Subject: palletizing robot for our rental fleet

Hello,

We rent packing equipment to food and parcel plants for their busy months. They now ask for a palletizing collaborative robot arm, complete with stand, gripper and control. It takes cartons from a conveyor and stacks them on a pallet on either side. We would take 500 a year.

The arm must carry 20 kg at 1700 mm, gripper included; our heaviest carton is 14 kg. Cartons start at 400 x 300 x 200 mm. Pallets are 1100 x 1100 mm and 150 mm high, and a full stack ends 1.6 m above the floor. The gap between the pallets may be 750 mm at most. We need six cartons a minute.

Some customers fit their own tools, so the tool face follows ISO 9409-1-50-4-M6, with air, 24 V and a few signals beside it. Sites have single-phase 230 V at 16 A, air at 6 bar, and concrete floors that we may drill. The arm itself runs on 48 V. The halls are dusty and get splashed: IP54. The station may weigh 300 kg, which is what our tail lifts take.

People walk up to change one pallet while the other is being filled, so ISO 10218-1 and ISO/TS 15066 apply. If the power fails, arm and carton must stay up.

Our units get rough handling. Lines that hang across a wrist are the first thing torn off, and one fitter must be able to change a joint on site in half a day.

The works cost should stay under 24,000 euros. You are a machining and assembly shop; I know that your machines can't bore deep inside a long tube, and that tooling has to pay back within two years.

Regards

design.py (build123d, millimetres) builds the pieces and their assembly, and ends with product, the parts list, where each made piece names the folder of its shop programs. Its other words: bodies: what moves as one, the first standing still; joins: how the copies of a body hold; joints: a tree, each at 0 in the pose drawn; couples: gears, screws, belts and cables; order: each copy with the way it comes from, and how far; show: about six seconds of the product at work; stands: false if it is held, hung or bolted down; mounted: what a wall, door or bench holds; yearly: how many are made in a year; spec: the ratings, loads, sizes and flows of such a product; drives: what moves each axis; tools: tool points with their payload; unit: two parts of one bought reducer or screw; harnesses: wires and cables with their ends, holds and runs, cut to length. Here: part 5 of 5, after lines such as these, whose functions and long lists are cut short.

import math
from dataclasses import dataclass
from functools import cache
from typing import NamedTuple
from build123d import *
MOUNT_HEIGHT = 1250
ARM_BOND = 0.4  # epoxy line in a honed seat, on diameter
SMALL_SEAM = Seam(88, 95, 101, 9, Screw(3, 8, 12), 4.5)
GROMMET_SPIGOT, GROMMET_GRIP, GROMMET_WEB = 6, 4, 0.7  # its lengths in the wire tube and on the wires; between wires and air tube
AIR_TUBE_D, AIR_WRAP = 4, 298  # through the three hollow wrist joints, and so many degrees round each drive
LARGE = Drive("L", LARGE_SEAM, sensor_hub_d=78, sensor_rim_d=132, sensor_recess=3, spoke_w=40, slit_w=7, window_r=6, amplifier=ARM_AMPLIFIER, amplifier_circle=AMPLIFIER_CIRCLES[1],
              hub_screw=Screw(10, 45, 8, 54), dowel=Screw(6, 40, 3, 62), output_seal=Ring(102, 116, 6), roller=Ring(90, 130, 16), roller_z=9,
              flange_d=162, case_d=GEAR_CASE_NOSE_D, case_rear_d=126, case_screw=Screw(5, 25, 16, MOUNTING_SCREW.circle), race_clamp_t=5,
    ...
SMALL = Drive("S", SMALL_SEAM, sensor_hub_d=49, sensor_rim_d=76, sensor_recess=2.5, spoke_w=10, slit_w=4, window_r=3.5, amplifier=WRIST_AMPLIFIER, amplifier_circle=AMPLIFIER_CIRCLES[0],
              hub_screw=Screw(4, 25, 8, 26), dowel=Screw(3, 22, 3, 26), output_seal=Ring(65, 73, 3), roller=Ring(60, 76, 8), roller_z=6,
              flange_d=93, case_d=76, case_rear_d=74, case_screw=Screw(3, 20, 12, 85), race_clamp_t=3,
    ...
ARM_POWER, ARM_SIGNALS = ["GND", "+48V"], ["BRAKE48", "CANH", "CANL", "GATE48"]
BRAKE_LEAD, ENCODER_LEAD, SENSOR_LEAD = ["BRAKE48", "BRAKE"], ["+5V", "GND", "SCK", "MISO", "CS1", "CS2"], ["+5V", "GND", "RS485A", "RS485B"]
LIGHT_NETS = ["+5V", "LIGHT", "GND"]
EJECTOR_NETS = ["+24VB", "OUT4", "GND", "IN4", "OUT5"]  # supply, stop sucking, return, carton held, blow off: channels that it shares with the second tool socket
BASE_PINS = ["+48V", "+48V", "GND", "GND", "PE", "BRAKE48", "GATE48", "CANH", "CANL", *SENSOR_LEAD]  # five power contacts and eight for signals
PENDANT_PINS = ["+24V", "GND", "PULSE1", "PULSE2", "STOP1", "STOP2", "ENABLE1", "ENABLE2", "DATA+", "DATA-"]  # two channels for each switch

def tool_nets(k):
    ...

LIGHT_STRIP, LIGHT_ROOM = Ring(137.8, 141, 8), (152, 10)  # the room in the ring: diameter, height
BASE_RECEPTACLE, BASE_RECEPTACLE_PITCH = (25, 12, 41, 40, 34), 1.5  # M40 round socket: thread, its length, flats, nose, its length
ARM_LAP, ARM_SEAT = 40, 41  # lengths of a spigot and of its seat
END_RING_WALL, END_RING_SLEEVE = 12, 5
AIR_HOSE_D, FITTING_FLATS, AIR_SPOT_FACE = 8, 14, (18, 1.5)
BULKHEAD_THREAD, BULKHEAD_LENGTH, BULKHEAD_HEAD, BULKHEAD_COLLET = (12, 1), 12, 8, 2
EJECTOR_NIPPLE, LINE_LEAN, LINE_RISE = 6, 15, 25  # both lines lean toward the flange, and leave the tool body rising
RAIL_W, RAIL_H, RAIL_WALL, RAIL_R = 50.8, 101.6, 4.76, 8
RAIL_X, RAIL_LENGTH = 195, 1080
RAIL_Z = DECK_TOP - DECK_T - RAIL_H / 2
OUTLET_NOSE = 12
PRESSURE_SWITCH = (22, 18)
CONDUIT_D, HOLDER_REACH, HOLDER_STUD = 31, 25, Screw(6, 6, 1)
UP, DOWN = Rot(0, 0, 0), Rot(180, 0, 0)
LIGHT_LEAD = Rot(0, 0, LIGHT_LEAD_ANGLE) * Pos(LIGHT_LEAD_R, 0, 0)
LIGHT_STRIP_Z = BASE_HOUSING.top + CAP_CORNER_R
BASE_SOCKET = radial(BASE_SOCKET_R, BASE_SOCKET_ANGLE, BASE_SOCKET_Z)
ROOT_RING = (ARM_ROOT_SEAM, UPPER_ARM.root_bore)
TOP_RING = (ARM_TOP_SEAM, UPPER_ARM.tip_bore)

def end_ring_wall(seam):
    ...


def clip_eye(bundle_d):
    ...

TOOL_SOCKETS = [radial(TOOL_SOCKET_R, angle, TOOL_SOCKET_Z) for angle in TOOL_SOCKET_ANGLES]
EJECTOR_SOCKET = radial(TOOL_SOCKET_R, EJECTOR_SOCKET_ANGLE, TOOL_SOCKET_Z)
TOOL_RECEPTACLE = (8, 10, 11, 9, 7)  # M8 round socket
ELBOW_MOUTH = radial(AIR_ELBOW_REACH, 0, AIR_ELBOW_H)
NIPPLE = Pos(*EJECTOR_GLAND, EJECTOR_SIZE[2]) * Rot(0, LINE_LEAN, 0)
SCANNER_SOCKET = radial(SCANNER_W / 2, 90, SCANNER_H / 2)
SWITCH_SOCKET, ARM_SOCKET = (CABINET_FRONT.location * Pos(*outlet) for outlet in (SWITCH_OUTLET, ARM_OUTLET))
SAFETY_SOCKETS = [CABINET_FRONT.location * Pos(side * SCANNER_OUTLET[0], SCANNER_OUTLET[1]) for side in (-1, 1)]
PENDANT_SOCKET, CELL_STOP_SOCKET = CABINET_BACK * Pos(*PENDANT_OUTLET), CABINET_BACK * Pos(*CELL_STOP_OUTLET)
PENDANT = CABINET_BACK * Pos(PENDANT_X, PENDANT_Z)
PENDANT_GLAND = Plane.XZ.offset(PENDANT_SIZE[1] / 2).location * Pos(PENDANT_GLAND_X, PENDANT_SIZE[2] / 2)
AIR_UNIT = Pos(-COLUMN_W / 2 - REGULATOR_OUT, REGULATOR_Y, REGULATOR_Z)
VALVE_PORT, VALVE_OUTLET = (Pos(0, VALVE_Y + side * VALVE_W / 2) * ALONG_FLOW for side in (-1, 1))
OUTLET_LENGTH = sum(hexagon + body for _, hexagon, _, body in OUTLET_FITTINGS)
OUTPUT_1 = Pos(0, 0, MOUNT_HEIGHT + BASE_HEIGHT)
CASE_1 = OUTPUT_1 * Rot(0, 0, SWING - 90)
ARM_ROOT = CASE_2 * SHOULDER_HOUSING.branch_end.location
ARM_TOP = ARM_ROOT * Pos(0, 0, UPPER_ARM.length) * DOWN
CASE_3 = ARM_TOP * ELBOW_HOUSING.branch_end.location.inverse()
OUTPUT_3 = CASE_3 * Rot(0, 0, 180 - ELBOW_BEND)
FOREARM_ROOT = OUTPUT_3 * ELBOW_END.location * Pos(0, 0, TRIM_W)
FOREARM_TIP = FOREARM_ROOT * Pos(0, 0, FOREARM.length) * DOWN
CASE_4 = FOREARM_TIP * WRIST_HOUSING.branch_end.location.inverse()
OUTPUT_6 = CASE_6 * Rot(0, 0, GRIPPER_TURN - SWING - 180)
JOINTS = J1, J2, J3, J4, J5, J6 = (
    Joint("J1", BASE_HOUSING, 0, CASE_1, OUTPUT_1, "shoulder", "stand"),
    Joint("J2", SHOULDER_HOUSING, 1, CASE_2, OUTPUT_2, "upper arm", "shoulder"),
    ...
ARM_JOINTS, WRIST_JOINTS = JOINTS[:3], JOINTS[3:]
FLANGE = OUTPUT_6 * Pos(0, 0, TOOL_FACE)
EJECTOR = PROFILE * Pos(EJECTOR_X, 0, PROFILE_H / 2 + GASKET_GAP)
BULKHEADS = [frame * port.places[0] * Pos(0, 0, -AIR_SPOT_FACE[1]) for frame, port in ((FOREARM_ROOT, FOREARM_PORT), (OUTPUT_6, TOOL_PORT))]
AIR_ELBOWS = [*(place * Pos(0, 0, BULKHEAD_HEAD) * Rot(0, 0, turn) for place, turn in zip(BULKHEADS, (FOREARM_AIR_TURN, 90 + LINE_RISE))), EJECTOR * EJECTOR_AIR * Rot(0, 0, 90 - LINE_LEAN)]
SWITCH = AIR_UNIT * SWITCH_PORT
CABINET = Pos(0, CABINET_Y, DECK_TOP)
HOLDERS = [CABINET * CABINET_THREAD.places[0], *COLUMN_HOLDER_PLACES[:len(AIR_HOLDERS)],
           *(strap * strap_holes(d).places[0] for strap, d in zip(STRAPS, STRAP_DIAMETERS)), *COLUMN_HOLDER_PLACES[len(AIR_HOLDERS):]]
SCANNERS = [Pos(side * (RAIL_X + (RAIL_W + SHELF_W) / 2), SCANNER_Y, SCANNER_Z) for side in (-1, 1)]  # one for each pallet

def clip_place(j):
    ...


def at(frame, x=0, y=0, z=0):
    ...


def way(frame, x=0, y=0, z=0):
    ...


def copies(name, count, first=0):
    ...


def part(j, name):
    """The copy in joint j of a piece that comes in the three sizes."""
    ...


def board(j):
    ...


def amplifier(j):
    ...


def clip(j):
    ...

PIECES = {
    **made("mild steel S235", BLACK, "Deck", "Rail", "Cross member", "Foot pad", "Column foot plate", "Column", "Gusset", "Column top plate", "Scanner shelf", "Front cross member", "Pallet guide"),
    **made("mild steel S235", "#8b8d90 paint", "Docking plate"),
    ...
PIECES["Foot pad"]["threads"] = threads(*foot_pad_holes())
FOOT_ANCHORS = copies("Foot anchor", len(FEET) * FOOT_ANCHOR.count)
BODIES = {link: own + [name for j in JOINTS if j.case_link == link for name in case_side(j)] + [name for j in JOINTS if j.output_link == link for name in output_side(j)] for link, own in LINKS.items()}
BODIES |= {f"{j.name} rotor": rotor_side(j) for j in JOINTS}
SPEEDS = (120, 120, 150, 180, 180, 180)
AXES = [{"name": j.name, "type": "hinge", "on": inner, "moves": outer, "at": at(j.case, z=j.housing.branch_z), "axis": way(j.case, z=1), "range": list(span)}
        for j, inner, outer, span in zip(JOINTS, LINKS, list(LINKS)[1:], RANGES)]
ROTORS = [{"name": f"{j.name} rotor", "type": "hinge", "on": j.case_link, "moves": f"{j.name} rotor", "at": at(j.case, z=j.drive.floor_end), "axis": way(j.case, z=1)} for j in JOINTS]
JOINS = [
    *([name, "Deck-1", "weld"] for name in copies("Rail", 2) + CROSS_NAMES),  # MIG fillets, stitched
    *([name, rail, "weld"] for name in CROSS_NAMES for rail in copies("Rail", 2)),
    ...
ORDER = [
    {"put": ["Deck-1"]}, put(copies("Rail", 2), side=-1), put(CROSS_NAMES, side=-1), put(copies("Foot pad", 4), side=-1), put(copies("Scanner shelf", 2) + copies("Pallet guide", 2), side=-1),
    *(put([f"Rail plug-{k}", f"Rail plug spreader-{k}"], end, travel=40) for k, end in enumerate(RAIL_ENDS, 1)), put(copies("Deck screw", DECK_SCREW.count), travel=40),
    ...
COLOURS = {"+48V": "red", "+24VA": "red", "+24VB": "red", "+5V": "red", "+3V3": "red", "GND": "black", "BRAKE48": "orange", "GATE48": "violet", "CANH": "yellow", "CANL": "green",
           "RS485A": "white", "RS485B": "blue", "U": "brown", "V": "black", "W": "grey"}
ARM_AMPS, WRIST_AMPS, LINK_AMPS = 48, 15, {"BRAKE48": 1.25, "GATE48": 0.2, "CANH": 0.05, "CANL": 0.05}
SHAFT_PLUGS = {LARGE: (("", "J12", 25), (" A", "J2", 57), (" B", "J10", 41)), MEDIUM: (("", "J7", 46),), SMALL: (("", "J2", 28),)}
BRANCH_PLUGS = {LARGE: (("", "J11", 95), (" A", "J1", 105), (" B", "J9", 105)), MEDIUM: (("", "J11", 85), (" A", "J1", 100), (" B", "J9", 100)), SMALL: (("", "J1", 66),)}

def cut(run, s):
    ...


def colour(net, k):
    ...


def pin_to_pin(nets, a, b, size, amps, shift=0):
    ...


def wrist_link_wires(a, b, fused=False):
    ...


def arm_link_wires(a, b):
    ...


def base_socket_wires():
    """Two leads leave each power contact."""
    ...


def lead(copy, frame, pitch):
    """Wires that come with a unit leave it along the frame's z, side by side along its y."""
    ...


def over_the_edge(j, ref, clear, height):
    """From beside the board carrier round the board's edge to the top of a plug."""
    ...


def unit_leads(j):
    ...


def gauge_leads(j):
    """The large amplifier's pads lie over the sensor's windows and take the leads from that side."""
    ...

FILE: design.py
def through_shaft(j):
    """From the drive board by the clip on a cap post down the wire tube to its grommet; the torque amplifier beside it."""
    s, eye = j.drive, clip_place(j) * clip_eye(j.drive.bundle_d)
    return {"ends": {**{f"shaft{plug}": {"board": board(j), "ref": ref, "keyed": "by the reach of its wires", "fitted_in_place": True} for plug, ref, _ in SHAFT_PLUGS[s]},
                     "amplifier": {"board": amplifier(j), "ref": "J1"}},
            "holds": {"post": {"by": clip(j), "at": at(eye), "along": way(eye, z=1)},
                      "grommet": {"by": part(j, "Grommet"), "after": part(j, "Grommet"), "at": at(j.output, 0, s.bundle_y, s.sensor_floor + GROMMET_GRIP / 2), "along": way(j.output, z=-1)}},
            "runs": [*([f"shaft{plug}", length, "post"] for plug, _, length in SHAFT_PLUGS[s]), ["post", cut("shaft", s), at(j.case, z=s.brake_end), "grommet"]]}


def branch_plug(j, ref, after):
    return {"board": board(j), "ref": ref, "after": after, "keyed": "by the reach of its wires"}


def beside_case(j):
    s = j.drive
    return at(j.case, s.carrier_d / 2 + (3.5 if s is SMALL else 6), 0, s.case_end - 5)


def up_to(j, ref):
    return over_the_edge(j, ref, *((3, 9) if j.drive is SMALL else (5, 25 if ref in ("J1", "J9") else 8)))


def through_branch(j, after, name="branch", fork="fork", sensor=True):
    """From a fork beside the drive case up to the drive board. Each plug passes by itself between board carrier and housing."""
    plugs = [(name + plug, ref, length) for plug, ref, length in BRANCH_PLUGS[j.drive]] + [("sensor", "J6", cut("sensor", j.drive))] * sensor
    return {"ends": {end: branch_plug(j, ref, after) for end, ref, _ in plugs}, "holds": {fork: {"at": beside_case(j), "along": way(j.case, z=1)}},
            "runs": [[fork, length, *up_to(j, ref), end] for end, ref, length in plugs]}


def stuck_on(copy, frame, r, z):
    """A stick-on cable clip"""
    return {"by": "glue", "on": copy, "at": at(frame, -r, 0, z), "along": way(frame, z=1)}


def harness(name, after, wires, *stretches):
    return {"name": name, "after": after, "wires": wires, "runs": [run for s in stretches for run in s.get("runs", [])],
            **{key: {k: v for s in stretches for k, v in s.get(key, {}).items()} for key in ("ends", "holds")}}


SENSOR_WIRES = pin_to_pin(SENSOR_LEAD, "amplifier", "sensor", "AWG28 PTFE", 0.05)


def short_link(name, shaft, branch, after, link_length, sensor_length):
    link_wires = wrist_link_wires if shaft.drive is SMALL else arm_link_wires
    return harness(name, clip(shaft), link_wires("shaft", "branch") + SENSOR_WIRES, through_shaft(shaft), through_branch(branch, after),
                   {"runs": [["grommet", link_length, "fork"], ["amplifier", sensor_length, "fork"]]})


def socket_leads(copy, frame, count, circle):
    return lead(copy, frame, 1) | {"pins": {str(k + 1): at(frame * Rot(0, 0, 360 * k / count), circle / 2) for k in range(count)}}


BASE_INLET = Pos(0, 0, MOUNT_HEIGHT) * BASE_SOCKET * Rot(0, 0, 90)
BASE_PLUG = Pos(0, -10, MOUNT_HEIGHT + 25) * Rot(0, 90, 0) * Rot(0, 0, 90)  # three pairs lie in the base, with slack enough to be mated while the first joint hangs above it
SWITCH_CABLE_OUTLET, ARM_CABLE_OUTLET, *SCANNER_CABLE_OUTLETS = (CABINET * socket * Pos(0, 0, OUTLET_NOSE) for socket in (SWITCH_SOCKET, ARM_SOCKET, *SAFETY_SOCKETS))
AIR_OUTLET = AIR_UNIT * VALVE_OUTLET * Pos(0, 0, OUTLET_LENGTH)
EJECTOR_PLUG = OUTPUT_6 * EJECTOR_SOCKET * Pos(0, 0, TOOL_RECEPTACLE[4]) * Rot(0, 0, LINE_RISE)
AIR_HOSE = {"kind": "black PU hose 8x6", "d": AIR_HOSE_D}
SHOULDER_LOOP = [[80, 150, 745], [280, 230, 855], [480, 380, 945], [540, 570, 1030], [390, 680, 1110], [160, 610, 1165], [-35, 470, 1220], [-165, 320, 1310], [-230, 190, 1420]]
ELBOW_LOOP = [at(CASE_3, *p) for p in ((-26, -141, 67), (-94, -96, -8), (-99, -34, -118), (-62, 42, -183))]
FOREARM_LOOP = [at(CASE_4, *p) for p in ((120, 2, 150), (65, -4, 155), (36, 30, 150), (52, 66, 134), (95, 62, 126))]
HOSE_ARCH = [at(OUTPUT_6, *p) for p in ((-84, 10, -9), (-114, -26, -4), (-160, -48, -8), (-198, -53, -28))]
LEAD_ARCH = [at(OUTPUT_6, *p) for p in ((-92, -22, -10), (-135, -36, -9), (-180, -33, -18), (-208, -30, -40))]


def conduit_holds(first, last, side=1):
    return {f"holder {k}": {"by": f"Conduit holder-{k}", "at": at(HOLDERS[k - 1], z=HOLDER_REACH), "along": way(HOLDERS[k - 1], x=side)} for k in range(first, last + 1)}


def air_way(j):
    """From the branch loosely round the drive, which gives it length to twist in, then in an arch over the board and down the wire tube."""
    s, side = j.drive, j.case * Rot(0, 0, AIR_WRAP)
    r = (j.housing.bore - AIR_TUBE_D) / 2
    arch = (r + 1) / 2
    return [*(at(j.case * Rot(0, 0, angle), r - 1, 0, z) for angle, z in ((45, 58), (90, 54), (135, 50), (180, 48), (220, 50), (255, 58), (285, 76), (AIR_WRAP, 98))),
            *(at(side * Pos(r - arch, 0, s.board_z - 3) * Rot(0, -angle, 0), arch) for angle in range(30, 181, 30)), at(side, 0, 0, s.brake_z)]


def port(copy, by, frame):
    return {"on": copy, "by": by, "at": at(frame), "out": way(frame, z=1), "row": way(frame, x=1)}


def elbow_port(k):
    return port(f"Air elbow-{k}", "fitting", AIR_ELBOWS[k - 1] * ELBOW_MOUTH)


def bulkhead_port(k):
    return port(f"Air bulkhead-{k}", "fitting", BULKHEADS[k - 1] * Pos(0, 0, -BULKHEAD_LENGTH - BULKHEAD_COLLET) * DOWN) | {"after": f"Air bulkhead-{k}"}


def base_plugs(facing, mate, **more):
    """From a fork to one half of each of the three pairs."""
    plugs = {"": ("Micro-Fit 2x4", 0, 33), " A": ("XT60", -18, 34), " B": ("XT60", 18, 34)}  # kind, place, cut length
    frame = BASE_PLUG * facing
    return {"ends": {f"plug{plug}": {"by": kind, "mates": f"{mate}.plug{plug}", "at": at(BASE_PLUG, x), "out": way(frame, z=1), "row": way(BASE_PLUG, x=1), **more} for plug, (kind, x, _) in plugs.items()},
            "holds": {"plugs": {"at": at(frame, z=40), "along": way(frame, z=-1)}}, "runs": [["plugs", length, f"plug{plug}"] for plug, (*_, length) in plugs.items()]}

def scanner_cable(k, side):
    rail, x = f"Rail-{k + 1}", side * (RAIL_X + RAIL_W / 2 + 2.6)
    return {"name": f"Scanner cable {k + 1}",
            "ends": {"cabinet": port("Control cabinet-1", "M12 5", SCANNER_CABLE_OUTLETS[k]), "scanner": port(f"Safety scanner-{k + 1}", "M12 5", SCANNERS[k] * SCANNER_SOCKET * Pos(0, 0, OUTLET_NOSE))},
            "holds": {name: {"by": "glue", "on": rail, "at": [x, y, RAIL_Z], "along": [0, 1, 0]} for name, y in (("front", -150), ("rear", -10))},  # stick-on cable clips
            "runs": [["scanner", 128, "front", 141, "rear", 340, [side * 245, 130, 200], "cabinet"]],
            "cables": [{"kind": "4x0.25 cable", "d": 5, "from": "cabinet", "to": "scanner",
                        "cores": [["+24V", "1", "1", "brown", 0.2], ["OSSD1", "2", "2", "white", 0.01], ["GND", "3", "3", "blue", 0.2], ["OSSD2", "4", "4", "black", 0.01]]}]}


def arm_cable_core(k, net):
    if k > BASE_PINS.index("PE") + 1:
        return f"{colour(net, k)} 0.5 mm2", LINK_AMPS.get(net, 0.05)
    return ("green-yellow 6 mm2", 0) if net == "PE" else (f"{COLOURS[net]} 6 mm2", ARM_AMPS / 2)


HARNESSES = [
    *(h for j in JOINTS for h in unit_leads(j) + gauge_leads(j)),
    harness("Status light", clip(J1), pin_to_pin(LIGHT_NETS, "strip", "drive", "AWG26 PTFE", 0.24),
            {"ends": {"strip": lead("Light strip-1", CASE_1 * Pos(0, 0, LIGHT_STRIP_Z + LIGHT_STRIP.width / 2) * LIGHT_LEAD * DOWN, 1), "drive": {"board": board(J1), "ref": "J8", "fitted_in_place": True}},
             "runs": [["strip", 100, "drive"]]}),
    harness("Base leads", "Base socket-1", base_socket_wires(), base_plugs(UP, "Base link", fitted_in_place=True),
            {"ends": {"socket": socket_leads("Base socket-1", BASE_INLET * Pos(0, 0, -BASE_RECEPTACLE[1]) * DOWN, len(BASE_PINS), 12)},
             "runs": [["socket", 120, [35, 15, MOUNT_HEIGHT + 58], [62, -12, MOUNT_HEIGHT + 40], "plugs"]]}),
    harness("Base link", clip(J1), arm_link_wires("plug", "shaft") + pin_to_pin(SENSOR_LEAD, "amplifier", "plug", "AWG28 PTFE", 0.05, len(ARM_SIGNALS)), through_shaft(J1), base_plugs(DOWN, "Base leads", after="@J1"),
            {"holds": {"fork": {"at": at(OUTPUT_1, z=-45), "along": [0, 0, -1]}},
             "runs": [["grommet", 35, "fork", 170, [-20, 45, MOUNT_HEIGHT + 65], [-58, 20, MOUNT_HEIGHT + 40], "plugs"], ["amplifier", 55, "fork"]]}),
    short_link("Shoulder link", J2, J1, "@J2", 80, 27),
    harness("Upper arm link", "Upper arm top ring-1", arm_link_wires("shoulder", "elbow"),
            through_branch(J2, "@upper arm", "shoulder", "lower fork", sensor=False), through_branch(J3, "@J3", "elbow", "upper fork", sensor=False),
            {"holds": {name: stuck_on(f"Upper arm {name} ring-1", end, (bore - ARM_BOND) / 2 - END_RING_SLEEVE - 4.3, ARM_LAP - 10) for name, end, (_, bore) in (("root", ARM_ROOT, ROOT_RING), ("top", ARM_TOP, TOP_RING))},
             "runs": [{"via": via, "cover": "braid"} for via in (["root", 95, "lower fork"], ["root", 540, "top"], ["top", 95, "upper fork"])]}),
    harness("Forearm link", clip(J3), wrist_link_wires("shaft", "branch", fused=True) + SENSOR_WIRES, through_shaft(J3), through_branch(J4, "@J4"),
            {"holds": {"elbow": {"at": at(OUTPUT_3, z=-50), "along": way(OUTPUT_3, z=-1)},
                       "tip": stuck_on("Forearm end ring-1", FOREARM_TIP, SMALL_SEAM.spigot_d / 2 - end_ring_wall(SMALL_SEAM) - 3.3, 0) | {"after": "@forearm"}},
             "runs": [["grommet", 46, "elbow"], ["amplifier", 60, "elbow"], {"via": ["elbow", 714, at(FOREARM_ROOT), "tip"], "cover": "braid"}, ["tip", 58, "fork"]]}),
    short_link("Wrist 1 link", J4, J5, "@J5", 42, 20),
    short_link("Wrist 2 link", J5, J6, "@J6", 42, 20),
    harness("Tool link", clip(J6), [wire for wire in wrist_link_wires("shaft", "tool") if wire[0] not in ("BRAKE48", "GATE48")] + SENSOR_WIRES, through_shaft(J6),
            {"ends": {"tool": {"board": "Tool board-1", "ref": "J1"}, "sensor": {"board": "Tool board-1", "ref": "J4"}},
             "holds": {"fork": {"at": at(OUTPUT_6, -12, -2, -30), "along": way(OUTPUT_6, z=-1)}}, "runs": [["grommet", 32, "fork", 65, "tool"], ["amplifier", 24, "fork", 70, "sensor"]]}),
    *(harness(f"Tool socket {k + 1}", f"Tool socket-{k + 1}", pin_to_pin(tool_nets(k), "socket", "tool", "AWG26 PTFE", 0.75),
              {"ends": {"socket": socket_leads(f"Tool socket-{k + 1}", OUTPUT_6 * place * Pos(0, 0, -TOOL_RECEPTACLE[1]) * DOWN, 8, 4), "tool": {"board": "Tool board-1", "ref": f"J{k + 2}", "keyed": "by a red sleeve on the first", "fitted_in_place": True}},
               "runs": [["socket", 70, "tool"]]}) for k, place in enumerate(TOOL_SOCKETS)),
    harness("Ejector socket", "Ejector socket-1", pin_to_pin(EJECTOR_NETS, "socket", "tool", "AWG26 PTFE", 0.3),
            {"ends": {"socket": socket_leads("Ejector socket-1", OUTPUT_6 * EJECTOR_SOCKET * Pos(0, 0, -TOOL_RECEPTACLE[1]) * DOWN, len(EJECTOR_NETS), 4), "tool": {"board": "Tool board-1", "ref": "J5", "fitted_in_place": True}},
             "runs": [["socket", 85, "tool"]]}),
    {"name": "Arm cable", "ends": {"cabinet": port("Control cabinet-1", "M40 13", ARM_CABLE_OUTLET), "base": port("Base socket-1", "M40 13", BASE_INLET * Pos(0, 0, BASE_RECEPTACLE[4])) | {"exit": [0, 0, -1]}},
     "holds": conduit_holds(8, 11),
     "runs": [{"via": ["cabinet", 502, [-175, 80, 380], [-190, -25, 405], [-125, -115, 400], "holder 8", 240, [104, -88, 318], [120, -20, 305], "holder 9", 410, [114, 130, 450], "holder 10", 263, "holder 11", 370, "base"],
               "cover": "conduit 23"}],
     "cables": [{"kind": "5x6+4x2x0.5 screened hybrid cable, twisted pairs", "d": 18, "from": "cabinet", "to": "base",
                 "cores": [[net, str(k), str(k), *arm_cable_core(k, net)] for k, net in enumerate(BASE_PINS, 1)]}]},
    *(scanner_cable(k, side) for k, side in enumerate((-1, 1))),
    # The coiled cord lets the operator stand outside the arm's reach; it is drawn closed up, as one thick cable
    {"name": "Pendant cord", "ends": {"cabinet": port("Control cabinet-1", "M17 12", CABINET * PENDANT_SOCKET * Pos(0, 0, OUTLET_NOSE)),
                                      "pendant": port("Teach pendant-1", "mould", CABINET * PENDANT * PENDANT_GLAND * Pos(0, 0, OUTLET_NOSE))},
     "runs": [["cabinet", 820, [135, 700, 275], [0, 720, 250], [-90, 620, 270], [20, 535, 350], "pendant"]],
     "cables": [{"kind": "10x0.14 screened coiled cable, twisted pairs, 3.5 m drawn out", "d": 18, "from": "cabinet", "to": "pendant",
                 "cores": [[net, str(k + 1), str(k + 1), colour(net, k), 0.4 if k < 2 else 0.01] for k, net in enumerate(PENDANT_PINS)]}]},
    {"name": "Pressure switch", "ends": {"switch": port("Pressure switch-1", "mould", SWITCH * Pos(0, 0, PRESSURE_SWITCH[1])), "cabinet": port("Control cabinet-1", "M12 4", SWITCH_CABLE_OUTLET)},
     "runs": [["switch", 395, [-135, -10, 480], [-140, 25, 430], [-135, 65, 355], [-120, 160, 305], "cabinet"]],
     "cables": [{"kind": "3x0.25 cable", "d": 5, "from": "cabinet", "to": "switch", "cores": [["+24V", "1", "1", "brown", 0.05], ["GND", "3", "3", "blue", 0.05], ["AIR_ON", "4", "2", "black", 0.01]]}]},
    # The conduit's shoulder loop is long enough to wind once round the column and once round the shoulder
    {"name": "Gripper supply", "ends": {"regulator": port("Outlet coupling-1", "fitting", AIR_OUTLET), "forearm": elbow_port(1)},
     "holds": conduit_holds(1, 3) | conduit_holds(4, 7, -1),
     "runs": [["regulator", 530, [-160, 220, 565], [-212, 320, 525], [-220, 425, 440], [-217, 425, 330], "holder 1"],
              {"via": ["holder 1", 650, [-218, 150, 330], [-210, -20, 358], [-140, -112, 354], "holder 2", 760, [120, -95, 275], [150, 0, 268], [120, 110, 290], [30, 135, 345], [-40, 120, 450],
                       "holder 3", 2230, *SHOULDER_LOOP, "holder 4", 596, "holder 5", 660, *ELBOW_LOOP, "holder 6", 410, "holder 7"], "cover": "conduit 23"},
              ["holder 7", 315, *FOREARM_LOOP, "forearm"]],
     "cables": [AIR_HOSE | {"from": "regulator", "to": "forearm"}]},
    # The air tube lies beside the wires on the axis of each wrist joint, so that no outside line crosses these joints
    {"name": "Wrist air tube", "after": "Air bulkhead-1", "ends": {"forearm": bulkhead_port(1), "tool": bulkhead_port(2)},
     "holds": {j.name: {"by": part(j, "Grommet"), "after": f"@{j.name}", "at": at(j.output, 0, SMALL.air_y, SMALL.sensor_floor + GROMMET_GRIP / 2), "along": way(j.output, z=-1)} for j in WRIST_JOINTS},
     "runs": [["forearm", 532, at(CASE_4, 110, 8, 60), at(CASE_4, 62, 16, 58), *air_way(J4), "J4", 475, *air_way(J5), "J5", 475, *air_way(J6), "J6", 47, "tool"]],
     "cables": [{"kind": "blue PU hose 4x2.5", "d": AIR_TUBE_D, "from": "forearm", "to": "tool"}]},
    {"name": "Ejector hose", "ends": {"tool": elbow_port(2), "ejector": elbow_port(3)}, "runs": [["tool", 218, *HOSE_ARCH, "ejector"]], "cables": [AIR_HOSE | {"from": "tool", "to": "ejector"}]},
    {"name": "Ejector lead", "ends": {"tool": port("Ejector socket-1", "M8 5", EJECTOR_PLUG) | {"exit": way(EJECTOR_PLUG, y=1)}, "valve": port("Ejector-1", "mould", EJECTOR * NIPPLE * Pos(0, 0, EJECTOR_NIPPLE))},
     "runs": [["tool", 205, *LEAD_ARCH, "valve"]],
     "cables": [{"kind": "5x0.25 robot cable", "d": 5, "from": "tool", "to": "valve",
                 "cores": [[net, str(k), str(k), core, 0.3] for k, (net, core) in enumerate(zip(EJECTOR_NETS, ("brown", "white", "blue", "black", "grey")), 1)]}]},
]


def reach(seconds, swing, shoulder, elbow, turn=0, tilt=0):
    """J4 keeps the gripper level."""
    return {"move": {"J1": swing, "J2": shoulder, "J3": elbow, "J4": shoulder + elbow, "J5": tilt, "J6": turn}, "seconds": seconds}


SHOW = [reach(1.3, -4, -61, 13, 22),  # down onto a carton
        reach(1.1, -4, -17, -7, 22),  # lift it
        reach(1.1, 25, -15, 30, 0, 60),  # tip it toward the label reader
        reach(1.3, 87, -41, -19, -69),  # over the right pallet
        reach(0.7, 87, -63, -3, -69),  # straight down
        reach(0.8, 87, -86, 19, -69),  # set it on the first layer
        reach(0.9, 87, -41, -19, -69),  # up again
        reach(1, 60, -5, 5, -30),  # clear of the stack
        reach(2, -95, 5, -12, 23),  # across to the left pallet, turned a quarter
        reach(0.7, -95, -6, -17, 23),  # down to its top layer
        reach(1.5, 0, 0, 0)]

product = {
    "name": "Palletizing collaborative robot, 20 kg, 1700 mm",
    "yearly": 500,
    "pieces": PIECES,
    "bodies": BODIES,
    "joins": JOINS,
    "joints": AXES + ROTORS,
    # The cup turns against the motor; in J1 and J2 the cup stands and the housing turns
    "couples": [{"follows": f"{j.name} rotor", "drive": j.name, "ratio": j.drive.ratio * (1 if j.drive is LARGE else -1), "between": [part(j, "Wave generator"), part(j, "Flexspline")], "unit": True} for j in JOINTS],
    "drives": [{"joint": j.name, "by": [part(j, "Stator"), part(j, "Rotor")], "rated": j.drive.rated, "peak": j.drive.peak, "speed": speed, "brake": True} for j, speed in zip(JOINTS, SPEEDS)],
    "tools": [{"on": "Tool flange-1", "at": at(FLANGE), "payload_kg": 20}],
    "harnesses": HARNESSES,
    "order": ORDER,
    "show": SHOW,
    "stands": False,
    "mounted": copies("Levelling foot", 4) + FOOT_ANCHORS,  # the frame is levelled on its feet, and these are screwed to the floor: unanchored, it would tip at full reach
    "spec": {"grams": 245000,
             "volts": 48, "ip": 54, "mates": [["Tool flange-1", "PCD 50"]]},
}
